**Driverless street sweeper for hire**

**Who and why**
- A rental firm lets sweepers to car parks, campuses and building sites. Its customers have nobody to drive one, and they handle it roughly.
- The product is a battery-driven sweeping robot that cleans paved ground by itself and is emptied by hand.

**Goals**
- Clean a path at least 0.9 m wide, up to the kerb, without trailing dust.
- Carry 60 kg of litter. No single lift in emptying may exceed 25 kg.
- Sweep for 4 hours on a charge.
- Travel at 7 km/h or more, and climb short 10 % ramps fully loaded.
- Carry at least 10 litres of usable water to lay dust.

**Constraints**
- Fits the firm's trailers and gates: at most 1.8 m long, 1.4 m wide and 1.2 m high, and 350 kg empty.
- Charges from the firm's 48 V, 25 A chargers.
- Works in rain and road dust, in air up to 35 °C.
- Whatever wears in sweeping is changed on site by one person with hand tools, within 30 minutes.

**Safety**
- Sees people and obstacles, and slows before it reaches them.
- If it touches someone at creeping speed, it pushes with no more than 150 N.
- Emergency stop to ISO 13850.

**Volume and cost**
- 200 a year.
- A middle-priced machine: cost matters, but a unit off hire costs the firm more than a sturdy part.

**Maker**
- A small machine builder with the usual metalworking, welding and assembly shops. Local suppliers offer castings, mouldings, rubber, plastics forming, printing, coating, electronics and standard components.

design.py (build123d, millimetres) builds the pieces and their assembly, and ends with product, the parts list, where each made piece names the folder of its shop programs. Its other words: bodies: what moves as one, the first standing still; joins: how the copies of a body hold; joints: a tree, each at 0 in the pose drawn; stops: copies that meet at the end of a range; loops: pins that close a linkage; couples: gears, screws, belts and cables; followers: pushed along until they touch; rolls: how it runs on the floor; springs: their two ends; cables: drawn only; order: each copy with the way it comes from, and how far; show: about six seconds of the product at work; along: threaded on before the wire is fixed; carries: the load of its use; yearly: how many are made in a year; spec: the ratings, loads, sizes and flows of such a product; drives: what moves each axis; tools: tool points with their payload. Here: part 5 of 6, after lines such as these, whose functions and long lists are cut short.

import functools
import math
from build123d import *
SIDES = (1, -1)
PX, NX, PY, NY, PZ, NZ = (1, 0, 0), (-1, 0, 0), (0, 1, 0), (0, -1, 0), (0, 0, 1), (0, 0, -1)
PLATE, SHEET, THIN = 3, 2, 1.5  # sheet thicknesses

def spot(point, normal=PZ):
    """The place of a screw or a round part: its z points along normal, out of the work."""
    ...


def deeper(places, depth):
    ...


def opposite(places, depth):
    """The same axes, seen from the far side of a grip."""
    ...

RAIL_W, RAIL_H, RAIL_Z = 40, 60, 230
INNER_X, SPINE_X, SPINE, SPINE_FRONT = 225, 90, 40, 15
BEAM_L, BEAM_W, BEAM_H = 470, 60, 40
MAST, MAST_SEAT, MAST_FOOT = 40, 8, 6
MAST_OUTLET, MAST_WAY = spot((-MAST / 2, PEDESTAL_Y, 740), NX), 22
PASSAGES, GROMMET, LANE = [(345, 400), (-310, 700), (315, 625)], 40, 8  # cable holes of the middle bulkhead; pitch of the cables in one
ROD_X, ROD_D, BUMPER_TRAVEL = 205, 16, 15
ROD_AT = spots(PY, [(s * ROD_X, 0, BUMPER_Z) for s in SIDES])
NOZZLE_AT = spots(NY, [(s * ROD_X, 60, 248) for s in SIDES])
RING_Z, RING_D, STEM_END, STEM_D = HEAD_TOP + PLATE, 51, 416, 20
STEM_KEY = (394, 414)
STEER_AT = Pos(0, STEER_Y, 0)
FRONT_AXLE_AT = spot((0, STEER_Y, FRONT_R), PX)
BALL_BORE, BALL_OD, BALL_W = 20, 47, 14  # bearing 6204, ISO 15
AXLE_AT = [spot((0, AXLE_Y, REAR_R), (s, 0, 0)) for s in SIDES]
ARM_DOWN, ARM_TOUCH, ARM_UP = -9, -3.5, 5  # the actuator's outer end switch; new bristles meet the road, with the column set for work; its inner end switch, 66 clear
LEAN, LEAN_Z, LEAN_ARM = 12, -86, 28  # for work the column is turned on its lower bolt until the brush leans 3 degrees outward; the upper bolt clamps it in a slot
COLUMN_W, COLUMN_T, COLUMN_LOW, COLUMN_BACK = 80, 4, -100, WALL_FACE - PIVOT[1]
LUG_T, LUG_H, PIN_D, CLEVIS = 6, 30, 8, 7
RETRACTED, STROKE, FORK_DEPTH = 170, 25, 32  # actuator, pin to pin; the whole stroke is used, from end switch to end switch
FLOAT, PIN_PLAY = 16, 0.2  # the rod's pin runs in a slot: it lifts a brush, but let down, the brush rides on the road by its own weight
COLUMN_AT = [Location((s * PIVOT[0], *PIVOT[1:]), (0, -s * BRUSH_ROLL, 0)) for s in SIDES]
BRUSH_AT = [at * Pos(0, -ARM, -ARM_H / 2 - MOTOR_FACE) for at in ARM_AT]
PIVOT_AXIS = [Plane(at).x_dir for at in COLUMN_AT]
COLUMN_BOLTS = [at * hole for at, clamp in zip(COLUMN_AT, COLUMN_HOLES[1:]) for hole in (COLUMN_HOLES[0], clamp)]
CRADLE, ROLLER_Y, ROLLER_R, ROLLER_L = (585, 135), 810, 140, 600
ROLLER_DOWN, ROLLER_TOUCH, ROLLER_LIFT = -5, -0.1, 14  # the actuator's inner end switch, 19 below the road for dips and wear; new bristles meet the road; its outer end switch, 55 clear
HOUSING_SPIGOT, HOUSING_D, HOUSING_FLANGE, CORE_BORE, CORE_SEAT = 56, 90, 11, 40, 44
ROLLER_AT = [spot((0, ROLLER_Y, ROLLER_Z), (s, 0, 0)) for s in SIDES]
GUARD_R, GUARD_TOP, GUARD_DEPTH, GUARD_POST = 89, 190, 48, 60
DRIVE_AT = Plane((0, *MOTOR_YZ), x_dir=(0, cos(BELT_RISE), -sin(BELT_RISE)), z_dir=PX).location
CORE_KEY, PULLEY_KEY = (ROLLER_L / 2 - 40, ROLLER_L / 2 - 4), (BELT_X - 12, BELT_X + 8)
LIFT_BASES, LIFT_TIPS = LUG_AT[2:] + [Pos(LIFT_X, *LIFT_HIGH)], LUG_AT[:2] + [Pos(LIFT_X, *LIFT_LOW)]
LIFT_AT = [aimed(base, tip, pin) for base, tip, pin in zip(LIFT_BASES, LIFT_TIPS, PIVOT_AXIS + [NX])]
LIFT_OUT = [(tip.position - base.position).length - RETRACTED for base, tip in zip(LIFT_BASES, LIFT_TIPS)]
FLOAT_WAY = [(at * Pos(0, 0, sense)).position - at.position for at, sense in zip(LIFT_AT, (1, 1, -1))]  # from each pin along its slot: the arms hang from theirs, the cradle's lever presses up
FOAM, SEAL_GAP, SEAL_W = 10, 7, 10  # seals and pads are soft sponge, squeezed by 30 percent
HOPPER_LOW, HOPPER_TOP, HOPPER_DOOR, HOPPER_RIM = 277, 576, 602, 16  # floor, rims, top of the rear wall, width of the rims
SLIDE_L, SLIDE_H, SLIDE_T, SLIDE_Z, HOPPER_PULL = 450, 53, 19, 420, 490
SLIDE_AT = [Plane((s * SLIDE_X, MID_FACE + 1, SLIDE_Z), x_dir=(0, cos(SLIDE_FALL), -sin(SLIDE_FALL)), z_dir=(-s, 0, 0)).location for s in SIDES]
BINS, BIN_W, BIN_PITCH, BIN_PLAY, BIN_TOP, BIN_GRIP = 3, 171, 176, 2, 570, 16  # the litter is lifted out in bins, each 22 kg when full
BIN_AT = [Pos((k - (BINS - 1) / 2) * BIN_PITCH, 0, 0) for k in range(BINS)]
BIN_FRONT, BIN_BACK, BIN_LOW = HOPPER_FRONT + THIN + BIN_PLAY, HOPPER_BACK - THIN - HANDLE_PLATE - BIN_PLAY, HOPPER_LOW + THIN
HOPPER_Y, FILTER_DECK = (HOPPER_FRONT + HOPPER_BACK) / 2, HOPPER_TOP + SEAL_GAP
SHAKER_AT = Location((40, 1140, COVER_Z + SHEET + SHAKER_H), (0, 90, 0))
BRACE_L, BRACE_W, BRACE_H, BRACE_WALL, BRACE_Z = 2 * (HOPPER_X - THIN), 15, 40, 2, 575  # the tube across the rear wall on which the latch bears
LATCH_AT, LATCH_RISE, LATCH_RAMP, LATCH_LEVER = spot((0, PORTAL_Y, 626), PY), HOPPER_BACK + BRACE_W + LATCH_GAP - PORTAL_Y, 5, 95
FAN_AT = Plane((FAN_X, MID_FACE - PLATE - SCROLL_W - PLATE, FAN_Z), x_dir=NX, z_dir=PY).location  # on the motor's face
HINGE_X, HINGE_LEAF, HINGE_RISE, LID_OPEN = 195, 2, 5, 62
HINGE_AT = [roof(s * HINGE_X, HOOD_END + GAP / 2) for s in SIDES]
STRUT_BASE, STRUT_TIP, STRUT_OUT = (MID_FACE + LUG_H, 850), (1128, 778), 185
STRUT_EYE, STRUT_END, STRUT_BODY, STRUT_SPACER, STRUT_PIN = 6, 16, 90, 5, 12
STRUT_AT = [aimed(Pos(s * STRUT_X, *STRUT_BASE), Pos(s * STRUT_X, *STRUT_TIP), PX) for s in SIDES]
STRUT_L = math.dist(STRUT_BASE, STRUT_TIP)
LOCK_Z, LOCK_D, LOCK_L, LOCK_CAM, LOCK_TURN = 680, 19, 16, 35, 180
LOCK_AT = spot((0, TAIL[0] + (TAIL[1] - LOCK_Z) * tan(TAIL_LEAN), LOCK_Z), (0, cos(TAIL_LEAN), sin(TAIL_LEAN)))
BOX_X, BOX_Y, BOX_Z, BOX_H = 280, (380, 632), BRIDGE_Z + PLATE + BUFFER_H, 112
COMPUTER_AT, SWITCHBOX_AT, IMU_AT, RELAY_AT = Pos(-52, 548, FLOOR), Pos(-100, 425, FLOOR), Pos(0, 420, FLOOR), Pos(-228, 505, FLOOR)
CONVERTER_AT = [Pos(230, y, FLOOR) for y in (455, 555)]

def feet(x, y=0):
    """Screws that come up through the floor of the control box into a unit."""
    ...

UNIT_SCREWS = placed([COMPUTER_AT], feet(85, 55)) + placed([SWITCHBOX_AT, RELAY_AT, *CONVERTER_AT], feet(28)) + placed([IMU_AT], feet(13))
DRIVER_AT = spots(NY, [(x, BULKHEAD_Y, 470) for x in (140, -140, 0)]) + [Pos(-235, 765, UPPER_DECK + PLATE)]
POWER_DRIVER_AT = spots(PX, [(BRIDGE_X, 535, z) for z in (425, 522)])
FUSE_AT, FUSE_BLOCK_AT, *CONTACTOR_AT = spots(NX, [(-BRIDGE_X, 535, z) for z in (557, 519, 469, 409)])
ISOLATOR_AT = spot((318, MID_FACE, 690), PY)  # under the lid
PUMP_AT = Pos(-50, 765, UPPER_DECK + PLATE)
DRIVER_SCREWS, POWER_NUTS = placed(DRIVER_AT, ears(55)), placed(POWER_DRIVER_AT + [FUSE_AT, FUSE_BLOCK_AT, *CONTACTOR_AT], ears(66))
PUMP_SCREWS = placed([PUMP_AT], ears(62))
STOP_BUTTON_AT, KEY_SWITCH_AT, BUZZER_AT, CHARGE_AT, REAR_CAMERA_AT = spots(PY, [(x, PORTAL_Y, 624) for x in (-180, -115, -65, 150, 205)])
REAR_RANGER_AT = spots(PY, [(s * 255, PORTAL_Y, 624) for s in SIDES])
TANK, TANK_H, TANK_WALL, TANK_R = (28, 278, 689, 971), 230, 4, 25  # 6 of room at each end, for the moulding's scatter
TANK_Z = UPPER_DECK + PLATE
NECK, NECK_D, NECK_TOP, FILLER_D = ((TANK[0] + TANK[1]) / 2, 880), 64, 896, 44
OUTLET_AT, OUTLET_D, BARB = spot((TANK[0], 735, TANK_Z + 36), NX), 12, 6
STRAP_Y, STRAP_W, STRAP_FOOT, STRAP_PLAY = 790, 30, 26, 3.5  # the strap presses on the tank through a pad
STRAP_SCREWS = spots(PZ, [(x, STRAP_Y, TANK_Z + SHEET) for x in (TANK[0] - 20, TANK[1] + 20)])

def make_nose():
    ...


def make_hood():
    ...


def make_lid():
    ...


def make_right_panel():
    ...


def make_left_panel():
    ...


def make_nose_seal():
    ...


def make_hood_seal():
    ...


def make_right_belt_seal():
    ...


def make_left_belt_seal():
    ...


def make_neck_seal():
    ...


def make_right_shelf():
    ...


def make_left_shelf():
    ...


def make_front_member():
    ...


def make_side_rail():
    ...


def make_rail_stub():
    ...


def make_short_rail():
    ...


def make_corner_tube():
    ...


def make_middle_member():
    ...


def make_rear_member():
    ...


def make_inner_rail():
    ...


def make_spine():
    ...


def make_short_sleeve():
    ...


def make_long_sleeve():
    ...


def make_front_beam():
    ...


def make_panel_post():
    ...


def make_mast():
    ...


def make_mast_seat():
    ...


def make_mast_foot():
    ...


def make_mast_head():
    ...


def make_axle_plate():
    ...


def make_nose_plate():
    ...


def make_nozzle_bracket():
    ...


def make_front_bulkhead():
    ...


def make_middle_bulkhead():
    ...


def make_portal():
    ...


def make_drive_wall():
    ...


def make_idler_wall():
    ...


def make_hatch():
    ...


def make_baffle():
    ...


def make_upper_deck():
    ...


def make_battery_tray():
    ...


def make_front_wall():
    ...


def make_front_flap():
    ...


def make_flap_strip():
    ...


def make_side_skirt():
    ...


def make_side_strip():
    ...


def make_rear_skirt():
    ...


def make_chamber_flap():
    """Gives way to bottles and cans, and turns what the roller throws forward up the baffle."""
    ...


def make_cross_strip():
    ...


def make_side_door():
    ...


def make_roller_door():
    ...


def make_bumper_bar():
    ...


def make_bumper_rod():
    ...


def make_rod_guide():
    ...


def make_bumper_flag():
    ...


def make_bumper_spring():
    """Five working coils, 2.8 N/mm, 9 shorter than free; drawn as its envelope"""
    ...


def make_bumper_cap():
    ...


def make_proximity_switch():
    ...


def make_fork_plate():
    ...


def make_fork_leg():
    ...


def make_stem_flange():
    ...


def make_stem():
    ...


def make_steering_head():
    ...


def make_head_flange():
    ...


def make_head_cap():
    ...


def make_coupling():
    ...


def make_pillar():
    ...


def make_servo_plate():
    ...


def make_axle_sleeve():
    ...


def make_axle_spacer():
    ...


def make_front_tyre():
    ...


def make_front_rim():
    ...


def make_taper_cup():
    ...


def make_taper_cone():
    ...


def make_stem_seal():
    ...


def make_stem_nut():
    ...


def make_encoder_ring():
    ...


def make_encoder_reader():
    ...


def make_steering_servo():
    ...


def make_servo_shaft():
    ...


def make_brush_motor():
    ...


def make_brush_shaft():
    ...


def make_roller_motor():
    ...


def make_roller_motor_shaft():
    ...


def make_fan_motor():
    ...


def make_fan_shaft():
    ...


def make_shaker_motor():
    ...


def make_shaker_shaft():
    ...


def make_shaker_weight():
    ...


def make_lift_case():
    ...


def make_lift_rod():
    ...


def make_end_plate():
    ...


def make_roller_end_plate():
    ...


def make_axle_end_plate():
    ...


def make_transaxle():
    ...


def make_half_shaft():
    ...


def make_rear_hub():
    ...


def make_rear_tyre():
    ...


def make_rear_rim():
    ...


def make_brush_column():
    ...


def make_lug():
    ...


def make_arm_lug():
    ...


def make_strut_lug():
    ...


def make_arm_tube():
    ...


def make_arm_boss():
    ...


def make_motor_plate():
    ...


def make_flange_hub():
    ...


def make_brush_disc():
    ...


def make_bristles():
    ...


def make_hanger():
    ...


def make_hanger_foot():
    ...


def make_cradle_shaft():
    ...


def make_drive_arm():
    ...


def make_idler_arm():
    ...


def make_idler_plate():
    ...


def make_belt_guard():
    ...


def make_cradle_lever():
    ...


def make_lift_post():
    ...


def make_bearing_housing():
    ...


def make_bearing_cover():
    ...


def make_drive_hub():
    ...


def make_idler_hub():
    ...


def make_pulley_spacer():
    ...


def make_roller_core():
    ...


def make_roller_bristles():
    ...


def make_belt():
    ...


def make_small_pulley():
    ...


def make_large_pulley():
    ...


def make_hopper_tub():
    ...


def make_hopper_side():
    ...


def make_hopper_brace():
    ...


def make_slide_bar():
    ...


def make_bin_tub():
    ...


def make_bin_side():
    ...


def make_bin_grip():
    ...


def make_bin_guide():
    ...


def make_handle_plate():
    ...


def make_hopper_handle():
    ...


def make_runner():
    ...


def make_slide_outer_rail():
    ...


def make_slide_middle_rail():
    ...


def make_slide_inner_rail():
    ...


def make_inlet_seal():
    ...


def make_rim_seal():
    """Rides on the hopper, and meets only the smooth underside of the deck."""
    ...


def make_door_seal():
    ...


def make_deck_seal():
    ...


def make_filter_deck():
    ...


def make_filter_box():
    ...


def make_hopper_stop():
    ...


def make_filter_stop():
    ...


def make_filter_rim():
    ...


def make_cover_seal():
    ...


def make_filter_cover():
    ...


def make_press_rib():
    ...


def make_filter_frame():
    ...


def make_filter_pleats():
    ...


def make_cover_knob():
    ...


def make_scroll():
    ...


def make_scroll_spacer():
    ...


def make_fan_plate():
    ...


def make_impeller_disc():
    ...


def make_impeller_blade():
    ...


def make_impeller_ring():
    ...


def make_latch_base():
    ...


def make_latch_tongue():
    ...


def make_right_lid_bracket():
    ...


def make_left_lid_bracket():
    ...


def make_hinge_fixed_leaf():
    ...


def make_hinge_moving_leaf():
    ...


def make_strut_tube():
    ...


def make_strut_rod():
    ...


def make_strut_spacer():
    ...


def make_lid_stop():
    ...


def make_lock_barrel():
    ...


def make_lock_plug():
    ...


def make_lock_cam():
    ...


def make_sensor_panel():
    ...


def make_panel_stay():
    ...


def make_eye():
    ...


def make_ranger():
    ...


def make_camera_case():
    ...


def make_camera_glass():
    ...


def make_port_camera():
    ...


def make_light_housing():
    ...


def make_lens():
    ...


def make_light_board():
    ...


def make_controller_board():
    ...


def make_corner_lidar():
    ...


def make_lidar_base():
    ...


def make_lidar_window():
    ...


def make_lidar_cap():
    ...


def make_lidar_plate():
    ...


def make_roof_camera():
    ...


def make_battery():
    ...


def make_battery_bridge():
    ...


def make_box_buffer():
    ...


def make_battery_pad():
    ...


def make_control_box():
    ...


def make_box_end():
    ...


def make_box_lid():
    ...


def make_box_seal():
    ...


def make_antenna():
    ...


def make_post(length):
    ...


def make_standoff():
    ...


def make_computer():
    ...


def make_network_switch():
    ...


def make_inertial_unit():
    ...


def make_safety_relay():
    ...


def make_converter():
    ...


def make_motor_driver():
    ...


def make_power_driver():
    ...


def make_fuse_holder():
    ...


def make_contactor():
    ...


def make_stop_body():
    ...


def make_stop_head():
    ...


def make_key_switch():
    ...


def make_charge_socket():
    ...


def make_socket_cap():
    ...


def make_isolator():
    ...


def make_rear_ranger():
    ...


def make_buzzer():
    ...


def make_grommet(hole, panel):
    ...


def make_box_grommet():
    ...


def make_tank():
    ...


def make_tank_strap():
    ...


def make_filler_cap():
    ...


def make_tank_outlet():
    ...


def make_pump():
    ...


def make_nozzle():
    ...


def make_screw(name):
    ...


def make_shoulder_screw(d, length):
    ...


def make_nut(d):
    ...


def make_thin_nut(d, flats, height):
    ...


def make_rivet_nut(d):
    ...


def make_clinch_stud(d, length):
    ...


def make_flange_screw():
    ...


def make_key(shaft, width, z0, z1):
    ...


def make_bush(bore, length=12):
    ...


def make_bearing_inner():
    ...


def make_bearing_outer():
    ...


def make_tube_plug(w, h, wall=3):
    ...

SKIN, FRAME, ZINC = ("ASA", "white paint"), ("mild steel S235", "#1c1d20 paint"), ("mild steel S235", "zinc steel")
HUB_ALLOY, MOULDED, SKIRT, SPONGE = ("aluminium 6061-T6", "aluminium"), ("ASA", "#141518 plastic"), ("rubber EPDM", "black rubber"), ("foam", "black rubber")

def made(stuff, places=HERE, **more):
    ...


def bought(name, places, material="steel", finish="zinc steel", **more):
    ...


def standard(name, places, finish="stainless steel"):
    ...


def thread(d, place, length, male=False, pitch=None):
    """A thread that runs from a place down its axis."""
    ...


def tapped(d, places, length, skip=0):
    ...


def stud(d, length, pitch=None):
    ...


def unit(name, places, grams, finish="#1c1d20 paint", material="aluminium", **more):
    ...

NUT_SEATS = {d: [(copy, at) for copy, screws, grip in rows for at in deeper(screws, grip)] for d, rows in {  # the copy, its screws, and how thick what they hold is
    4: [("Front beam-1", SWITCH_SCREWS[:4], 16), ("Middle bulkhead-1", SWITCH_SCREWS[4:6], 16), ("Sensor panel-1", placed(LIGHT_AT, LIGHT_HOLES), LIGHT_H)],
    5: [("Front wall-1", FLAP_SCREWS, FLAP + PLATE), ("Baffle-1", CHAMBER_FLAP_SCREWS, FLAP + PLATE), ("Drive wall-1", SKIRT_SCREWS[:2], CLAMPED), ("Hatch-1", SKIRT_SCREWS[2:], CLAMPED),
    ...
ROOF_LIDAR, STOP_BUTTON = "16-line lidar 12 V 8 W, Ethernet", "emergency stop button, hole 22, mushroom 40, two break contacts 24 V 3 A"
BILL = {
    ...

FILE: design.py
    "Safety relay": unit("configurable safety relay 24 V, sixteen inputs, four contacts 10 A, contactor monitoring, signal outputs, for air up to 70 C", [RELAY_AT], 190, "#e3c01c plastic", "PA6", threads=tapped(4, feet(28), 9, SHEET)),
    "Converter 24 V": unit("DC converter 48 V to 24 V 15 A", CONVERTER_AT[:1], 320, "aluminium", threads=tapped(4, feet(28), 9, SHEET)),
    "Converter 12 V": unit("DC converter 48 V to 12 V 15 A", CONVERTER_AT[1:], 320, "aluminium", threads=tapped(4, feet(28), 9, SHEET)),
    "Unit screw": standard("ISO7380 M4x10", UNIT_SCREWS),
    "Motor driver": unit("potted brushless motor driver 48 V 15 A, IP65, CAN in and out", DRIVER_AT, 330),
    "Power driver": unit("potted brushless motor driver 48 V 60 A, IP65, CAN in and out", POWER_DRIVER_AT, 750),
    "Main fuse": unit("fuse 80 A 58 V in a covered holder", [FUSE_AT], 120, "black plastic", "PA6-GF30"),
    "Fuse block": unit("covered block of four blade fuses 58 V, 15 to 30 A, three feeds and a minus bar", [FUSE_BLOCK_AT], 130, "black plastic", "PA6-GF30"),
    "Contactor": unit("sealed DC contactor 100 A with precharge, mirror contact and terminal boots, coil 24 V", CONTACTOR_AT, 400, "black plastic", "PA6-GF30"),
    "Driver screw": standard("ISO4762 M5x14", DRIVER_SCREWS + PUMP_SCREWS),
    "Bridge stud": standard("STUD M5x15", deeper(POWER_NUTS, 3 + PLATE), "zinc steel"),
    "Power nut": standard("ISO7040 M5", POWER_NUTS, "zinc steel"),
    "Stop body": unit(STOP_BUTTON, [STOP_BUTTON_AT], 50, "#e3c01c plastic", "PA6", threads=stud(22, 14, 1.5)),
    "Stop head": unit(STOP_BUTTON, [STOP_BUTTON_AT], 15, "#c0281e plastic", "PA6"),
    "Key switch": unit("key switch 22 mm, 48 V 6 A: off, on, sprung reset", [KEY_SWITCH_AT], 70, "chrome", "zinc", threads=stud(22, 14, 1.5)),
    "Charge socket": unit("touch-proof keyed charging socket 48 V 40 A, two female poles and a pilot loop, thread M28 x 1.5", [CHARGE_AT], 60, "black plastic", "PA6", threads=stud(28, 14, 1.5)),
    "Socket cap": bought("push-on sealing cap for a socket dia. 32", [CHARGE_AT], "TPE", "black plastic"),
    "Isolator": unit("battery isolator 58 V 150 A with key, thread M22 x 1.5", [ISOLATOR_AT], 160, "#c0281e plastic", "PA6-GF30", threads=[thread(22, Pos(0, 0, 12), 12, True, 1.5)]),
    "Buzzer": unit("warning buzzer 24 V 0.5 W, IP65, hole 22", [BUZZER_AT], 30, "black plastic", "PA6", threads=stud(22, 14, 1.5)),
    "Rear ranger": unit("ultrasonic sensor 24 V 1 W, range 2 m, switching output, IP67, hole 22", REAR_RANGER_AT, 45, "black plastic", "PBT-GF30", threads=stud(22, 14, 1.5)),
    "Switch nut": bought("panel nut M22 x 1.5", opposite([STOP_BUTTON_AT, KEY_SWITCH_AT, BUZZER_AT, *REAR_RANGER_AT], PLATE) + [ISOLATOR_AT], threads=[thread(22, Pos(0, 0, 4), 4, pitch=1.5)]),
    "Socket nut": bought("panel nut M28 x 1.5", opposite([CHARGE_AT], PLATE), threads=[thread(28, Pos(0, 0, 4), 4, pitch=1.5)]),
    "Tank": made(("HDPE", "#e8e8e0 plastic")),
    "Tank strap": made(ZINC),
    "Tank pad": made(SPONGE, [Location((NECK[0], STRAP_Y, TANK_Z + TANK_H + SEAL_GAP), (0, 0, 90))], folder="battery_pad"),
    "Strap screw": standard("ISO4762 M6x16", STRAP_SCREWS),
    "Filler cap": bought(f"vented push-in filler cap for a {FILLER_D} hole", [Pos(*NECK, NECK_TOP)], "TPE", "white plastic"),
    "Tank outlet": bought(f"push-in tank outlet for a {OUTLET_D} hole, barb {BARB}", [OUTLET_AT], "TPE", "black plastic"),
    "Pump": unit("diaphragm water pump 24 V 20 W, 2 l/min, 3 bar, two outlets", [PUMP_AT], 520, "black plastic", "PP"),
    "Nozzle": bought("flat-fan spray nozzle with anti-drip valve 0.5 bar, bulkhead thread M12 x 1", NOZZLE_AT, "PP", "#24262a plastic", threads=stud(12, 12, 1)),
}


def copies(name, piece):
    return [place * piece for place in BILL[name][1]]


def screws(name):
    return copies(name, make_screw(BILL[name][0]["bought"]))


if __name__ == "__main__":
    assembly = Compound(children=[
        *copies("Nose", make_nose()),  # Nose
        *copies("Hood", make_hood()),  # Hood
        *copies("Lid", make_lid()),  # Lid
        *copies("Right panel", make_right_panel()),  # Right panel
        *copies("Left panel", make_left_panel()),  # Left panel
        *copies("Nose seal", make_nose_seal()),  # Nose seal
        *copies("Hood seal", make_hood_seal()),  # Hood seal
        *copies("Right belt seal", make_right_belt_seal()),  # Right belt seal
        *copies("Left belt seal", make_left_belt_seal()),  # Left belt seal
        *copies("Neck seal", make_neck_seal()),  # Neck seal
        *copies("Right shelf", make_right_shelf()),  # Right shelf
        *copies("Left shelf", make_left_shelf()),  # Left shelf
        *copies("Nose screw", make_flange_screw()),  # Nose screw
        *copies("Panel screw", make_flange_screw()),  # Panel screw
        *copies("Hood screw", make_flange_screw()),  # Hood screw
        *screws("Shelf screw"),  # Shelf screw
        *copies("Front member", make_front_member()),  # Front member
        *copies("Side rail", make_side_rail()),  # Side rail
        *copies("Rail stub", make_rail_stub()),  # Rail stub
        *copies("Short rail", make_short_rail()),  # Short rail
        *copies("Corner tube", make_corner_tube()),  # Corner tube
        *copies("Middle member", make_middle_member()),  # Middle member
        *copies("Rear member", make_rear_member()),  # Rear member
        *copies("Inner rail", make_inner_rail()),  # Inner rail
        *copies("Spine", make_spine()),  # Spine
        *copies("Front beam", make_front_beam()),  # Front beam
        *copies("Short sleeve", make_short_sleeve()),  # Short sleeve
        *copies("Long sleeve", make_long_sleeve()),  # Long sleeve
        *copies("Panel post", make_panel_post()),  # Panel post
        *copies("Axle plate", make_axle_plate()),  # Axle plate
        *copies("Nose plate", make_nose_plate()),  # Nose plate
        *copies("Nozzle bracket", make_nozzle_bracket()),  # Nozzle bracket
        *copies("Rod guide", make_rod_guide()),  # Rod guide
        *copies("Lift post", make_lift_post()),  # Lift post
        *copies("Mast seat", make_mast_seat()),  # Mast seat
        *copies("Front bulkhead", make_front_bulkhead()),  # Front bulkhead
        *copies("Middle bulkhead", make_middle_bulkhead()),  # Middle bulkhead
        *copies("Portal", make_portal()),  # Portal
        *copies("Drive wall", make_drive_wall()),  # Drive wall
        *copies("Idler wall", make_idler_wall()),  # Idler wall
        *copies("Baffle", make_baffle()),  # Baffle
        *copies("Upper deck", make_upper_deck()),  # Upper deck
        *copies("Battery tray", make_battery_tray()),  # Battery tray
        *copies("Filter deck", make_filter_deck()),  # Filter deck
        *copies("Filter box", make_filter_box()),  # Filter box
        *copies("Filter rim", make_filter_rim()),  # Filter rim
        *copies("Filter stop", make_filter_stop()),  # Filter stop
        *copies("Hopper stop", make_hopper_stop()),  # Hopper stop
        *copies("Strut lug", make_strut_lug()),  # Strut lug
        *copies("Rivet nut M4", make_rivet_nut(4)),  # Rivet nut M4
        *copies("Rivet nut M5", make_rivet_nut(5)),  # Rivet nut M5
        *copies("Rivet nut M6", make_rivet_nut(6)),  # Rivet nut M6
        *copies("Spine plug", make_tube_plug(SPINE, SPINE)),  # Spine plug
        *copies("Beam plug", make_tube_plug(BEAM_H, BEAM_W)),  # Beam plug
        *copies("Rail plug", make_tube_plug(RAIL_W, RAIL_H)),  # Rail plug
        *copies("Mast", make_mast()),  # Mast
        *copies("Mast foot", make_mast_foot()),  # Mast foot
        *copies("Mast head", make_mast_head()),  # Mast head
        *screws("Mast bolt"),  # Mast bolt
        *screws("Mast tie"),  # Mast tie
        *copies("Front wall", make_front_wall()),  # Front wall
        *screws("Wall screw"),  # Wall screw
        *copies("Front flap", make_front_flap()),  # Front flap
        *copies("Flap strip", make_flap_strip()),  # Flap strip
        *copies("Side skirt", make_side_skirt()),  # Side skirt
        *copies("Side strip", make_side_strip()),  # Side strip
        *copies("Rear skirt", make_rear_skirt()),  # Rear skirt
        *copies("Chamber flap", make_chamber_flap()),  # Chamber flap
        *copies("Cross strip", make_cross_strip()),  # Cross strip
        *copies("Hatch", make_hatch()),  # Hatch
        *screws("Hatch screw"),  # Hatch screw
        *screws("Flap screw"),  # Flap screw
        *screws("Skirt screw"),  # Skirt screw
        *copies("Side door", make_side_door()),  # Side door
        *copies("Roller door", make_roller_door()),  # Roller door
        *screws("Door screw"),  # Door screw
        *copies("Bumper bar", make_bumper_bar()),  # Bumper bar
        *copies("Bumper rod", make_bumper_rod()),  # Bumper rod
        *copies("Bumper flag", make_bumper_flag()),  # Bumper flag
        *copies("Bumper spring", make_bumper_spring()),  # Bumper spring
        *copies("Bumper cap", make_bumper_cap()),  # Bumper cap
        *copies("Guide bush", make_bush(ROD_D)),  # Guide bush
        *screws("Flag screw"),  # Flag screw
        *copies("Bumper switch", make_proximity_switch()),  # Bumper switch
        *copies("Hopper switch", make_proximity_switch()),  # Hopper switch
        *copies("Lid switch", make_proximity_switch()),  # Lid switch
        *screws("Switch screw"),  # Switch screw
        *copies("Fork plate", make_fork_plate()),  # Fork plate
        *copies("Fork leg", make_fork_leg()),  # Fork leg
        *copies("Stem flange", make_stem_flange()),  # Stem flange
        *copies("Stem", make_stem()),  # Stem
        *copies("Steering head", make_steering_head()),  # Steering head
        *copies("Head flange", make_head_flange()),  # Head flange
        *copies("Head cap", make_head_cap()),  # Head cap
        *copies("Coupling", make_coupling()),  # Coupling
        *copies("Pillar", make_pillar()),  # Pillar
        *copies("Servo plate", make_servo_plate()),  # Servo plate
        *copies("Axle sleeve", make_axle_sleeve()),  # Axle sleeve
        *copies("Axle spacer", make_axle_spacer()),  # Axle spacer
        *copies("Front tyre", make_front_tyre()),  # Front tyre
        *copies("Front rim", make_front_rim()),  # Front rim
        *copies("Bearing inner", make_bearing_inner()),  # Bearing inner
        *copies("Bearing outer", make_bearing_outer()),  # Bearing outer
        *copies("Taper cup", make_taper_cup()),  # Taper cup
        *copies("Taper cone", make_taper_cone()),  # Taper cone
        *copies("Stem seal", make_stem_seal()),  # Stem seal
        *copies("Stem nut", make_stem_nut()),  # Stem nut
        *copies("Encoder ring", make_encoder_ring()),  # Encoder ring
        *copies("Encoder reader", make_encoder_reader()),  # Encoder reader
        *copies("Steering servo", make_steering_servo()),  # Steering servo
        *copies("Servo shaft", make_servo_shaft()),  # Servo shaft
        *copies("Stem key", make_key(STEM_D, 6, *STEM_KEY)),  # Stem key
        *screws("Front axle bolt"),  # Front axle bolt
        *copies("Front axle nut", make_nut(12)),  # Front axle nut
        *screws("Fork bolt"),  # Fork bolt
        *screws("Head bolt"),  # Head bolt
        *screws("Pillar screw"),  # Pillar screw
        *screws("Servo screw"),  # Servo screw
        *screws("Cap screw"),  # Cap screw
        *screws("Reader screw"),  # Reader screw
        *screws("Coupling screw"),  # Coupling screw
        *screws("Set screw"),  # Set screw
        *copies("Transaxle", make_transaxle()),  # Transaxle
        *copies("Half shaft", make_half_shaft()),  # Half shaft
        *copies("Rear hub", make_rear_hub()),  # Rear hub
        *copies("Rear tyre", make_rear_tyre()),  # Rear tyre
        *copies("Rear rim", make_rear_rim()),  # Rear rim
        *screws("Axle bolt"),  # Axle bolt
        *screws("Wheel bolt"),  # Wheel bolt
        *copies("Axle end plate", make_axle_end_plate()),  # Axle end plate
        *screws("Axle screw"),  # Axle screw
        *copies("Brush column", make_brush_column()),  # Brush column
        *copies("Lug", make_lug()),  # Lug
        *copies("Arm lug", make_arm_lug()),  # Arm lug
        *copies("Arm tube", make_arm_tube()),  # Arm tube
        *copies("Arm boss", make_arm_boss()),  # Arm boss
        *copies("Motor plate", make_motor_plate()),  # Motor plate
        *copies("Flange hub", make_flange_hub()),  # Flange hub
        *copies("Brush motor", make_brush_motor()),  # Brush motor
        *copies("Brush shaft", make_brush_shaft()),  # Brush shaft
        *copies("Brush disc", make_brush_disc()),  # Brush disc
        *copies("Bristles", make_bristles()),  # Bristles
        *copies("Arm bush", make_bush(12)),  # Arm bush
        *copies("Arm pin", make_shoulder_screw(12, COLUMN_W)),  # Arm pin
        *copies("Arm nut", make_nut(10)),  # Arm nut
        *screws("Column bolt"),  # Column bolt
        *copies("Column nut", make_nut(8)),  # Column nut
        *screws("Brush motor screw"),  # Brush motor screw
        *screws("Brush screw"),  # Brush screw
        *copies("End plate", make_end_plate()),  # End plate
        *screws("End screw"),  # End screw
        *copies("Lift case", make_lift_case()),  # Lift case
        *copies("Lift rod", make_lift_rod()),  # Lift rod
        *copies("Lift pin", make_shoulder_screw(PIN_D, 20)),  # Lift pin
        *copies("Lift nut", make_nut(6)),  # Lift nut
        *copies("Hanger", make_hanger()),  # Hanger
        *copies("Hanger foot", make_hanger_foot()),  # Hanger foot
        *screws("Hanger bolt"),  # Hanger bolt
        *copies("Hanger nut", make_nut(8)),  # Hanger nut
        *copies("Cradle shaft", make_cradle_shaft()),  # Cradle shaft
        *copies("Drive arm", make_drive_arm()),  # Drive arm
        *copies("Idler arm", make_idler_arm()),  # Idler arm
        *copies("Idler plate", make_idler_plate()),  # Idler plate
        *screws("Idler screw"),  # Idler screw
        *copies("Belt guard", make_belt_guard()),  # Belt guard
        *copies("Guard post", make_post(GUARD_POST)),  # Guard post
        *screws("Guard screw"),  # Guard screw
        *copies("Cradle lever", make_cradle_lever()),  # Cradle lever
        *copies("Bearing housing", make_bearing_housing()),  # Bearing housing
        *copies("Bearing cover", make_bearing_cover()),  # Bearing cover
        *copies("Drive hub", make_drive_hub()),  # Drive hub
        *copies("Idler hub", make_idler_hub()),  # Idler hub
        *copies("Pulley spacer", make_pulley_spacer()),  # Pulley spacer
        *copies("Roller core", make_roller_core()),  # Roller core
        *copies("Roller bristles", make_roller_bristles()),  # Roller bristles
        *copies("Roller motor", make_roller_motor()),  # Roller motor
        *copies("Roller motor shaft", make_roller_motor_shaft()),  # Roller motor shaft
        *copies("Belt", make_belt()),  # Belt
        *copies("Small pulley", make_small_pulley()),  # Small pulley
        *copies("Large pulley", make_large_pulley()),  # Large pulley
        *copies("Core key", make_key(CORE_BORE, 8, *CORE_KEY)),  # Core key
        *copies("Pulley key", make_key(BALL_BORE, 6, *PULLEY_KEY)),  # Pulley key
        *copies("Hanger bush", make_bush(16)),  # Hanger bush
        *copies("Cradle pin", make_shoulder_screw(16, 16)),  # Cradle pin
        *screws("Housing screw"),  # Housing screw
        *screws("Roller motor screw"),  # Roller motor screw
        *copies("Roller end plate", make_roller_end_plate()),  # Roller end plate
        *screws("Roller screw"),  # Roller screw
        *copies("Hopper tub", make_hopper_tub()),  # Hopper tub
        *copies("Hopper side", make_hopper_side()),  # Hopper side
        *copies("Hopper brace", make_hopper_brace()),  # Hopper brace
        *copies("Brace plug", make_tube_plug(BRACE_H, BRACE_W, BRACE_WALL)),  # Brace plug
        *copies("Slide bar", make_slide_bar()),  # Slide bar
        *copies("Hopper handle", make_hopper_handle()),  # Hopper handle
        *copies("Handle plate", make_handle_plate()),  # Handle plate
        *screws("Handle screw"),  # Handle screw
        *copies("Bin tub", make_bin_tub()),  # Bin tub
        *copies("Bin side", make_bin_side()),  # Bin side
        *copies("Bin grip", make_bin_grip()),  # Bin grip
        *copies("Bin guide", make_bin_guide()),  # Bin guide
        *copies("Runner", make_runner()),  # Runner
        *screws("Runner screw"),  # Runner screw
        *copies("Slide outer rail", make_slide_outer_rail()),  # Slide outer rail
        *copies("Slide middle rail", make_slide_middle_rail()),  # Slide middle rail
        *copies("Slide inner rail", make_slide_inner_rail()),  # Slide inner rail
        *screws("Slide screw"),  # Slide screw
        *copies("Inlet seal", make_inlet_seal()),  # Inlet seal
        *copies("Rim seal", make_rim_seal()),  # Rim seal
        *copies("Door seal", make_door_seal()),  # Door seal
        *copies("Deck seal", make_deck_seal()),  # Deck seal
        *copies("Cover seal", make_cover_seal()),  # Cover seal
        *copies("Filter cover", make_filter_cover()),  # Filter cover
        *copies("Press rib", make_press_rib()),  # Press rib
        *copies("Filter frame", make_filter_frame()),  # Filter frame
        *copies("Filter pleats", make_filter_pleats()),  # Filter pleats
        *copies("Cover knob", make_cover_knob()),  # Cover knob
        *copies("Shaker motor", make_shaker_motor()),  # Shaker motor
        *copies("Shaker shaft", make_shaker_shaft()),  # Shaker shaft
        *copies("Shaker weight", make_shaker_weight()),  # Shaker weight
        *screws("Shaker screw"),  # Shaker screw
        *copies("Scroll", make_scroll()),  # Scroll
        *copies("Scroll spacer", make_scroll_spacer()),  # Scroll spacer
        *copies("Fan plate", make_fan_plate()),  # Fan plate
        *copies("Impeller disc", make_impeller_disc()),  # Impeller disc
        *copies("Impeller blade", make_impeller_blade()),  # Impeller blade
        *copies("Impeller ring", make_impeller_ring()),  # Impeller ring
        *copies("Fan motor", make_fan_motor()),  # Fan motor
        *copies("Fan shaft", make_fan_shaft()),  # Fan shaft
        *screws("Fan motor screw"),  # Fan motor screw
        *screws("Impeller screw"),  # Impeller screw
        *screws("Scroll screw"),  # Scroll screw
        *copies("Latch base", make_latch_base()),  # Latch base
        *copies("Latch tongue", make_latch_tongue()),  # Latch tongue
        *copies("Latch nut", make_nut(8)),  # Latch nut
        *copies("Right lid bracket", make_right_lid_bracket()),  # Right lid bracket
        *copies("Left lid bracket", make_left_lid_bracket()),  # Left lid bracket
        *copies("Hinge fixed leaf", make_hinge_fixed_leaf()),  # Hinge fixed leaf
        *copies("Hinge moving leaf", make_hinge_moving_leaf()),  # Hinge moving leaf
        *screws("Hood hinge screw"),  # Hood hinge screw
        *screws("Lid hinge screw"),  # Lid hinge screw
        *copies("Bracket screw", make_flange_screw()),  # Bracket screw
        *copies("Strut tube", make_strut_tube()),  # Strut tube
        *copies("Strut rod", make_strut_rod()),  # Strut rod
        *copies("Strut pin", make_shoulder_screw(6, STRUT_PIN)),  # Strut pin
        *copies("Strut spacer", make_strut_spacer()),  # Strut spacer
        *copies("Strut nut", make_nut(5)),  # Strut nut
        *copies("Lock barrel", make_lock_barrel()),  # Lock barrel
        *copies("Lock plug", make_lock_plug()),  # Lock plug
        *copies("Lock cam", make_lock_cam()),  # Lock cam
        *copies("Lock nut", make_thin_nut(LOCK_D, 22, 3)),  # Lock nut
        *copies("Lid stop", make_lid_stop()),  # Lid stop
        *copies("Sensor panel", make_sensor_panel()),  # Sensor panel
        *copies("Panel stay", make_panel_stay()),  # Panel stay
        *screws("Stay screw"),  # Stay screw
        *screws("Sensor panel screw"),  # Sensor panel screw
        *copies("Eye", make_eye()),  # Eye
        *copies("Ranger", make_ranger()),  # Ranger
        *screws("Eye screw"),  # Eye screw
        *copies("Camera case", make_camera_case()),  # Camera case
        *copies("Camera glass", make_camera_glass()),  # Camera glass
        *screws("Camera screw"),  # Camera screw
        *copies("Port camera", make_port_camera()),  # Port camera
        *copies("Roof camera", make_roof_camera()),  # Roof camera
        *copies("Thin nut", make_thin_nut(12, 18, 6)),  # Thin nut
        *copies("Light housing", make_light_housing()),  # Light housing
        *copies("Lens", make_lens()),  # Lens
        *copies("Light board", make_light_board()),  # Light board
        *screws("Light board screw"),  # Light board screw
        *screws("Light screw"),  # Light screw
        *copies("Corner lidar", make_corner_lidar()),  # Corner lidar
        *screws("Corner lidar screw"),  # Corner lidar screw
        *copies("Lidar base", make_lidar_base()),  # Lidar base
        *copies("Lidar window", make_lidar_window()),  # Lidar window
        *copies("Lidar cap", make_lidar_cap()),  # Lidar cap
        *copies("Lidar plate", make_lidar_plate()),  # Lidar plate
        *screws("Lidar screw"),  # Lidar screw
        *screws("Lidar plate screw"),  # Lidar plate screw
        *copies("Battery", make_battery()),  # Battery
        *copies("Battery bridge", make_battery_bridge()),  # Battery bridge
        *copies("Battery pad", make_battery_pad()),  # Battery pad
        *copies("Tray stud", make_clinch_stud(6, 15)),  # Tray stud
        *copies("Bridge nut", make_nut(6)),  # Bridge nut
        *copies("Box buffer", make_box_buffer()),  # Box buffer
        *screws("Buffer screw"),  # Buffer screw
        *copies("Control box", make_control_box()),  # Control box
        *copies("Box end", make_box_end()),  # Box end
        *copies("Box lid", make_box_lid()),  # Box lid
        *copies("Box seal", make_box_seal()),  # Box seal

        *copies("Antenna", make_antenna()),  # Antenna
        *copies("Box post", make_post(BOX_H - SHEET)),  # Box post
        *screws("Box screw"),  # Box screw
        *copies("Box grommet", make_box_grommet()),  # Box grommet
        *copies("Bulkhead grommet", make_grommet(GROMMET, PLATE)),  # Bulkhead grommet
        *copies("Mast grommet", make_grommet(MAST_WAY, PLATE)),  # Mast grommet
        *copies("Head grommet", make_grommet(MAST_WAY, MAST_FOOT)),  # Head grommet
        *copies("Controller board", make_controller_board()),  # Controller board
        *copies("Standoff", make_standoff()),  # Standoff
        *screws("Board screw"),  # Board screw
        *copies("Computer", make_computer()),  # Computer
        *copies("Network switch", make_network_switch()),  # Network switch
        *copies("Inertial unit", make_inertial_unit()),  # Inertial unit
        *copies("Safety relay", make_safety_relay()),  # Safety relay
        *copies("Converter 24 V", make_converter()),  # Converter 24 V
        *copies("Converter 12 V", make_converter()),  # Converter 12 V
        *screws("Unit screw"),  # Unit screw
        *copies("Motor driver", make_motor_driver()),  # Motor driver
        *copies("Power driver", make_power_driver()),  # Power driver
        *copies("Main fuse", make_fuse_holder()),  # Main fuse
        *copies("Fuse block", make_fuse_holder()),  # Fuse block
        *copies("Contactor", make_contactor()),  # Contactor
        *screws("Driver screw"),  # Driver screw
        *copies("Bridge stud", make_clinch_stud(5, 15)),  # Bridge stud
        *copies("Power nut", make_nut(5)),  # Power nut
        *copies("Stop body", make_stop_body()),  # Stop body
        *copies("Stop head", make_stop_head()),  # Stop head
        *copies("Key switch", make_key_switch()),  # Key switch
        *copies("Charge socket", make_charge_socket()),  # Charge socket
        *copies("Socket cap", make_socket_cap()),  # Socket cap
        *copies("Isolator", make_isolator()),  # Isolator
        *copies("Buzzer", make_buzzer()),  # Buzzer
        *copies("Rear ranger", make_rear_ranger()),  # Rear ranger
        *copies("Switch nut", make_thin_nut(22, 27, 4)),  # Switch nut
        *copies("Socket nut", make_thin_nut(28, 34, 4)),  # Socket nut
        *copies("Tank", make_tank()),  # Tank
        *copies("Tank strap", make_tank_strap()),  # Tank strap
        *copies("Tank pad", make_battery_pad()),  # Tank pad
        *screws("Strap screw"),  # Strap screw
        *copies("Filler cap", make_filler_cap()),  # Filler cap
        *copies("Tank outlet", make_tank_outlet()),  # Tank outlet
        *copies("Pump", make_pump()),  # Pump
        *copies("Nozzle", make_nozzle()),  # Nozzle
    ])


# ================================================================ Product
def every(*names):
    """The copies of these pieces; a name that has its number stands for itself."""
    return [copy for name in names for copy in ([f"{name}-{k + 1}" for k in range(len(BILL[name][1]))] if name in BILL else [name])]


def share(k, *names):
    """The right (0) or left (1) half of the copies of each piece."""
    return [copy for name in names for count in [len(every(name)) // 2] for copy in every(name)[k * count:(k + 1) * count]]


def place_of(copy):
    name, number = copy.rsplit("-", 1)
    return BILL[name][1][int(number) - 1]


def point(place):
    return [round(value, 3) for value in place.position]


def way(place, local=PZ):
    return [round(value, 12) for value in (place * Pos(*local)).position - place.position]


def joined(kind, first, *others):
    """Joins each copy of the others to the copy of the first that belongs to it."""
    pairs = []
    for other in others:
        a, b = every(first), every(other)
        count = max(len(a), len(b))
        pairs += [[a[k * len(a) // count], b[k * len(b) // count], kind] for k in range(count)]
    return pairs


def hinge(name, on, place=None, axis=PZ, **more):
    return {"name": name, "type": "hinge", "on": on, "moves": name, "at": point(place), "axis": way(place, axis), **more}


def slide(name, on, place, axis=PZ, **more):
    return {**hinge(name, on, place, axis, **more), "type": "slide"}


def put(direction, travel, *names):
    """One step: these copies or groups come from a direction."""
    return [{"put": every(*names), "from": list(direction), "travel": travel}]


def fit(travel, *names, local=PZ):
    """Each copy comes along its own axis; those that point the same way go in one step."""
    steps = {}
    for copy in every(*names):
        steps.setdefault(tuple(way(place_of(copy), local)), []).append(copy)
    return [{"put": together, "from": list(direction), "travel": travel} for direction, together in steps.items()]


def lead(moves, *names):
    """One step round corners: the moves lead from the place outward."""
    return [{"put": every(*names), "path": [list(move) for move in moves]}]


def nuts_in(*names):
    """Sets the rivet nuts of these pieces."""
    return fit(20, *[nut for copy, nut in RIVETED if copy in every(*names)])


def start(*names):
    return [{"put": every(*names)}]


def group(name, *steps):
    return [{"group": name, "steps": sum(steps, [])}]


RIVETED = [(copy, f"Rivet nut M{d}-{k + 1}") for d, seats in NUT_SEATS.items() for k, (copy, _) in enumerate(seats)]
HANDS = list(enumerate(("right", "left")))
LIFTS = list(enumerate(("right lift", "left lift", "roller lift")))
HATCH_SKIRT = every("Skirt screw")[2:4]
BIN_NAMES = [(k + 1, f"bin {k + 1}") for k in range(BINS)]
UNLATCHED = {"latch": -90}
PULLED_OUT = {**UNLATCHED, "right slide": HOPPER_PULL / 2, "left slide": HOPPER_PULL / 2, "hopper": HOPPER_PULL / 2}


def lift_travel(k, angle):
    """How far an actuator runs out when its arm or cradle rises by an angle."""
    pivot = Axis(COLUMN_AT[k].position, -PIVOT_AXIS[k]) if k < 2 else Axis((0, *CRADLE), PX)
    tip = Vertex(LIFT_TIPS[k].position).rotate(pivot, angle).center()
    return round((tip - LIFT_BASES[k].position).length - RETRACTED - LIFT_OUT[k], 2)


LIFT_RANGES = [sorted(lift_travel(k, angle) for angle in angles) for k, angles in enumerate([(ARM_DOWN, ARM_UP)] * 2 + [(ROLLER_DOWN, ROLLER_LIFT)])]
LID_AT = HINGE_AT[0] * Pos(0, 0, HINGE_RISE)

BODIES = {
    "frame": every("Front member"),
    "steering": every("Fork plate", "Fork leg", "Fork bolt", "Stem flange", "Stem", "Taper cone", "Stem nut", "Encoder ring", "Set screw-1", "Stem key", "Coupling", "Coupling screw",
                      "Servo shaft", "Axle sleeve", "Axle spacer", "Bearing inner-1", "Bearing inner-2", "Front axle bolt", "Front axle nut"),
    "front wheel": every("Front tyre", "Front rim", "Bearing outer-1", "Bearing outer-2"),
    "cradle": every("Cradle shaft", "Drive arm", "Idler arm", "Idler plate", "Idler screw", "Cradle lever", "Cradle pin", "Bearing housing", "Bearing cover", "Housing screw", "Bearing outer-3", "Bearing outer-4",
                    "Roller motor", "Roller motor screw", "Belt", "Belt guard", "Guard post", "Guard screw"),
    "roller": every("Roller core", "Roller bristles", "Drive hub", "Idler hub", "Bearing inner-3", "Bearing inner-4", "Core key", "Pulley key", "Pulley spacer", "Large pulley",
                    "Roller end plate", "Roller screw"),
    "roller motor": every("Roller motor shaft", "Small pulley", "End plate-4", "End screw-4"),
    "fan": every("Fan shaft", "Flange hub-3", "Impeller disc", "Impeller blade", "Impeller ring", "Impeller screw", "End plate-3", "End screw-3"),
    "shaker": every("Shaker shaft", "Shaker weight", "Set screw-2"),
    "bumper": every("Bumper bar", "Bumper rod", "Bumper cap", "Bumper flag", "Flag screw"),
    "right slide": every("Slide middle rail-1"),
    "left slide": every("Slide middle rail-2"),
    "hopper": every("Hopper tub", "Hopper side", "Hopper brace", "Brace plug", "Bin guide", "Slide bar", "Slide inner rail", "Slide screw", "Rim seal", "Hopper handle", "Handle plate", "Handle screw"),
    **{name: [f"Bin tub-{n}", f"Bin side-{2 * n - 1}", f"Bin side-{2 * n}", f"Bin grip-{n}"] for n, name in BIN_NAMES},
    "latch": every("Latch tongue"),
    "lid": every("Lid", "Right lid bracket", "Left lid bracket", "Hinge moving leaf", "Lid hinge screw", "Bracket screw", "Strut pin-3", "Strut pin-4", "Strut spacer-3", "Strut spacer-4", "Strut nut",
                 "Lock barrel", "Lock nut", *[nut for copy, nut in RIVETED if "lid bracket" in copy]),
    "lock": every("Lock plug", "Lock cam"),
}
JOINTS = [
    hinge("steering", "frame", STEER_AT, range=[-80, 80]),
    hinge("front wheel", "steering", FRONT_AXLE_AT),
    hinge("cradle", "frame", spot((0, *CRADLE), PX), range=[ROLLER_DOWN, ROLLER_LIFT]),
    hinge("roller", "cradle", ROLLER_AT[0], NZ),
    hinge("roller motor", "cradle", DRIVE_AT, NZ),
    hinge("fan", "frame", FAN_AT),
    hinge("shaker", "frame", SHAKER_AT),
    slide("bumper", "frame", ROD_AT[0], range=[0, BUMPER_TRAVEL]),  # it can also cock by 1 degree
    hinge("latch", "frame", LATCH_AT, range=[-90, 0], holds_by=["Latch base-1", "Latch tongue-1"]),
    *[slide(f"{hand} slide", "frame", SLIDE_AT[k], PX, range=[0, HOPPER_PULL / 2], after=UNLATCHED) for k, hand in HANDS],  # the middle rails, which the inner ones draw along
    slide("hopper", "right slide", SLIDE_AT[0], PX, range=[0, HOPPER_PULL / 2], after=UNLATCHED),
    *[slide(name, "hopper", BIN_AT[n - 1] * Pos(0, HOPPER_Y, BIN_LOW), range=[0, HOPPER_DOOR - HOPPER_LOW + 10], comes_out=True, holds_by="hand", after=PULLED_OUT) for n, name in BIN_NAMES],
    hinge("lid", "frame", LID_AT, PX, range=[0, LID_OPEN], holds_by=["Strut tube-1", "Strut rod-1"], after={"lock": LOCK_TURN}),  # until its gas springs are out
    hinge("lock", "lid", LOCK_AT, range=[0, LOCK_TURN], holds_by=["Lock barrel-1", "Lock plug-1"]),
]
LOOPS, FOLLOWERS = [], []
STOPS = [
    {"joint": "bumper", "at": 0, "between": ["Bumper flag-1", "Guide bush-1"]}, {"joint": "bumper", "at": BUMPER_TRAVEL, "between": ["Bumper rod-1", "Guide bush-2"]},
    {"joint": "hopper", "at": 0, "between": ["Hopper tub-1", "Hopper stop-1"]}, {"joint": "lid", "at": 0, "between": ["Right lid bracket-1", "Lid stop-1"]},
    *[{"joint": name, "at": 0, "between": [f"Bin tub-{n}", "Hopper tub-1"]} for n, name in BIN_NAMES],
    *[{"joint": f"{hand} column", "at": at, "between": [f"Brush column-{k + 1}", f"Column bolt-{2 * k + 2}"]} for k, hand in HANDS for at in (0, LEAN)],
]
DRIVES = [
    {"joint": "steering", "by": ["Steering servo-1", "Servo shaft-1"], "rated": 45, "peak": 90, "speed": 60},
    {"joint": "roller", "by": ["Roller motor-1", "Roller motor shaft-1"], "rated": 12, "peak": 24, "speed": 3600},
    {"joint": "fan", "by": ["Fan motor-1", "Fan shaft-1"], "rated": 0.48, "peak": 1, "speed": 18000},
    {"joint": "shaker", "by": ["Shaker motor-1", "Shaker shaft-1"], "rated": 0.14, "peak": 0.4, "speed": 18000},
]
for k, hand in HANDS:
    n = k + 1
    BODIES[f"{hand} wheel"] = share(k, "Half shaft", "Rear hub", "Rear tyre", "Rear rim", "Wheel bolt", "Axle end plate", "Axle screw")
    BODIES[f"{hand} column"] = share(k, "Brush column", "Lug", "Arm pin", "Arm nut")
    BODIES[f"{hand} arm"] = share(k, "Arm tube", "Arm boss", "Arm bush", "Arm lug", "Motor plate", "Brush motor", "Brush motor screw")
    BODIES[f"{hand} brush"] = share(k, "Brush shaft", "Brush disc", "Bristles", "Brush screw") + [f"Flange hub-{n}", f"End plate-{n}", f"End screw-{n}"]
    BODIES[f"{hand} strut"], BODIES[f"{hand} strut rod"] = share(k, "Strut tube"), share(k, "Strut rod")
    JOINTS += [hinge(f"{hand} wheel", "frame", AXLE_AT[0]),
               hinge(f"{hand} column", "frame", COLUMN_BOLTS[2 * k], (0, 0, -SIDES[k]), range=[0, LEAN], holds_by=[f"Column bolt-{2 * n}", f"Brush column-{n}"]),
               hinge(f"{hand} arm", f"{hand} column", COLUMN_AT[k], NX, range=[ARM_DOWN, ARM_UP]),
               hinge(f"{hand} brush", f"{hand} arm", BRUSH_AT[k]),
               hinge(f"{hand} strut", "frame", STRUT_AT[k], PY, range=[-90, 90]),  # a free pin: the lid sets how far it swings
               slide(f"{hand} strut rod", f"{hand} strut", STRUT_AT[k], range=[0, round(STRUT_OUT - STRUT_L, 1)])]
    LOOPS += [{"between": [f"{hand} strut rod", "lid"], "at": point(STRUT_AT[k] * Pos(0, 0, STRUT_L)), "axis": list(PX)}]
    DRIVES += [{"joint": f"{hand} wheel", "by": ["Transaxle-1", f"Half shaft-{n}"], "rated": 25, "peak": 68, "speed": 846, "brake": True, "with": f"{HANDS[1 - k][1]} wheel"},
               {"joint": f"{hand} brush", "by": [f"Brush motor-{n}", f"Brush shaft-{n}"], "rated": 7, "peak": 14, "speed": 600}]
for k, lift in LIFTS:
    n = k + 1
    base, lifted, slotted = [("right column", "right arm", "Arm lug-1"), ("left column", "left arm", "Arm lug-2"), ("frame", "cradle", "Cradle lever-1")][k]
    BODIES[lift] = [f"Lift case-{n}", f"Lift pin-{2 * n - 1}", f"Lift nut-{2 * n - 1}"]
    BODIES[f"{lift} rod"] = [f"Lift rod-{n}", f"Lift pin-{2 * n}", f"Lift nut-{2 * n}"]
    JOINTS += [{"name": f"{lift} float", "type": "turn-slide", "on": lifted, "moves": f"{lift} rod", "at": point(LIFT_TIPS[k]), "axis": list(FLOAT_WAY[k]),
                "about": way(LIFT_AT[k], PY), "range": {"slide": [0, FLOAT - PIN_PLAY / 2], "turn": [-20, 20]}, "holds_by": "load"},  # a free pin in its slot: the road moves it, and the arm sets how far it swings
               slide(f"{lift} rod", f"{lift} rod", LIFT_AT[k], NZ, moves=lift, range=LIFT_RANGES[k])]
    LOOPS += [{"between": [lift, base], "at": point(LIFT_AT[k]), "axis": way(LIFT_AT[k], PY)}]
    STOPS += [{"joint": f"{lift} float.slide", "at": 0, "between": [f"Lift pin-{2 * n}", slotted]}]
    FOLLOWERS += [{"joint": f"{lift} float.slide", "between": [f"Lift pin-{2 * n}", slotted], "toward": -1}]  # the weight of the brush keeps the slot's end on the pin
    DRIVES += [{"joint": f"{lift} rod", "by": [f"Lift case-{n}", f"Lift rod-{n}"], "rated": 1500, "peak": 1500, "speed": 6, "brake": True}]  # its screw locks itself

JOINS = [
    *joined("weld", "Front member", "Side rail", "Rail stub"),
    *joined("weld", "Side rail", "Middle member", "Corner tube-1", "Panel post-1"),
    *joined("weld", "Short rail", "Middle member", "Corner tube-2", "Panel post-2"),
    *joined("weld", "Rear member", "Corner tube", "Inner rail", "Portal"),
    *joined("weld", "Inner rail", "Middle member", "Axle plate"),
    *joined("weld", "Front member", "Spine", "Lift post", "Long sleeve", *share(0, "Short sleeve")),
    *[[f"Spine-{k // 2 + 1}", sleeve, "weld"] for k, sleeve in enumerate(share(1, "Short sleeve"))],
    *joined("weld", "Hanger", "Hanger foot"),
    *joined("weld", "Spine", "Front beam", "Front bulkhead", "Battery tray", "Mast seat", "Baffle"),
    *joined("weld", "Front beam", "Nose plate", "Rod guide", "Nozzle bracket"),
    *joined("weld", "Middle bulkhead", "Middle member", "Drive wall", "Idler wall", "Upper deck", "Filter deck", "Filter box", "Filter rim", "Strut lug", "Hopper stop"),
    *joined("weld", "Baffle", "Drive wall", "Idler wall"),
    *joined("weld", "Upper deck", "Drive wall", "Idler wall"),
    *joined("weld", "Filter deck", "Portal", "Filter box", "Filter stop"),
    *joined("weld", "Filter box", "Filter rim"),
    *joined("weld", "Mast", "Mast foot", "Mast head"),
    *joined("weld", "Bumper bar", "Bumper rod"),
    *joined("weld", "Fork plate", "Fork leg"),
    *joined("weld", "Stem", "Stem flange"),
    *joined("weld", "Steering head", "Head flange"),
    *joined("weld", "Arm tube", "Arm boss", "Motor plate", "Arm lug"),
    *joined("weld", "Brush column", "Lug"),
    *joined("weld", "Cradle shaft", "Drive arm", "Idler arm", "Cradle lever"),
    *joined("weld", "Hopper tub", "Hopper side", "Hopper brace", "Bin guide"),
    *joined("weld", "Hopper side", "Slide bar"),
    *joined("weld", "Bin side", "Bin tub", "Bin grip"),
    *joined("weld", "Runner", "Middle bulkhead", "Portal"),
    *joined("weld", "Filter cover", "Press rib"),
    *joined("weld", "Control box", "Box end"),
    *joined("weld", "Fan plate", "Scroll", "Scroll spacer"),
    *joined("weld", "Impeller blade", "Impeller disc", "Impeller ring"),
    *joined("press", "Spine", "Spine plug"),
    *joined("press", "Front beam", "Beam plug"),
    *joined("press", "Rail stub", "Rail plug-1"),
    *joined("press", "Short rail", "Rail plug-2"),
    *joined("press", "Hopper brace", "Brace plug"),
    *joined("press", "Bumper bar", "Bumper cap"),
    *joined("press", "Charge socket", "Socket cap"),
    *joined("press", "Rod guide", "Guide bush"),
    *joined("press", "Arm boss", "Arm bush"),
    *joined("press", "Hanger", "Hanger bush"),
    *joined("press", "Steering head", "Taper cup", "Stem seal"),
    *joined("press", "Stem", "Taper cone-1"),
    *joined("press", "Front rim", "Bearing outer-1", "Bearing outer-2"),
    *joined("press", "Control box", "Standoff", "Box grommet"),
    *joined("press", "Battery tray", "Tray stud"),
    *joined("press", "Battery bridge", "Bridge stud"),
    *joined("press", "Tank", "Filler cap", "Tank outlet"),  # soft plugs with a bead; the cap pulls out by hand
    *[[copy, nut, "crimp"] for copy, nut in RIVETED],  # set with a rivet nut tool
    *joined("glue", "Front rim", "Front tyre"),
    *joined("glue", "Rear rim", "Rear tyre"),
    *joined("glue", "Middle bulkhead", "Inlet seal"),
    *joined("glue", "Filter deck", "Deck seal"),
    *joined("glue", "Hopper side", "Rim seal"),
    *joined("glue", "Portal", "Door seal"),
    *joined("glue", "Filter rim", "Cover seal"),
    *joined("glue", "Battery bridge", "Battery pad"),
    *joined("glue", "Tank strap", "Tank pad"),
    *joined("glue", "Filter frame", "Filter pleats"),
    *joined("glue", "Nose", "Nose seal"),
    *joined("glue", "Hood", "Hood seal", "Neck seal"),
    *joined("glue", "Right panel", "Right belt seal"),
    *joined("glue", "Left panel", "Left belt seal"),
    *joined("glue", "Box lid", "Box seal"),
    *joined("glue", "Light housing", "Lens"),  # bedded in clear silicone, against rain
]


def steering_steps():
    wheel = group("front wheel", start("Front rim", "Front tyre"), put(PX, 60, "Bearing inner-1", "Bearing outer-1"), put(NX, 100, "Axle sleeve"),
                  put(NX, 60, "Bearing inner-2", "Bearing outer-2"), fit(30, "Axle spacer"))
    fork = group("fork", start("Fork plate"), put(NZ, 30, "Fork leg"))
    stem = group("stem", start("Stem"), put(NZ, 30, "Stem flange"), put(PZ, 200, "Stem seal"), put(PZ, 200, "Taper cone-1"))
    head = group("head", start("Steering head"), put(PZ, 100, "Head flange"), fit(50, "Taper cup"), put(NZ, 220, "@stem"), put(PZ, 100, "Taper cone-2"), put(PZ, 80, "Stem nut"),
                 put(PZ, 80, "Head cap"), fit(70, "Cap screw"), put(PZ, 80, "Encoder ring"), fit(50, "Set screw-1"), put(PZ, 80, "Encoder reader"), fit(60, "Reader screw"),
                 put(PX, 60, "Stem key"), put(PZ, 60, "Coupling"))
    servo = group("servo", start("Steering servo", "Servo shaft"), put(NZ, 60, "Servo plate"), fit(60, "Servo screw"), put(NZ, 30, "Pillar"), fit(240, "Pillar screw"))
    return (wheel + fork + stem + head + servo + lead([(0, 0, 170), (0, 200, 0), (0, 0, 600)], "@head") + lead([(0, 0, 70), (0, 200, 0), (0, 0, 600)], "@servo") + fit(200, "Head bolt")
            + lead([(40, 0, 0), (0, 200, 0), (0, 0, 600)], "Coupling screw") + put(NZ, 200, "@fork") + fit(200, "Fork bolt") + put(NZ, 200, "@front wheel") + fit(500, "Front axle bolt", "Front axle nut"))
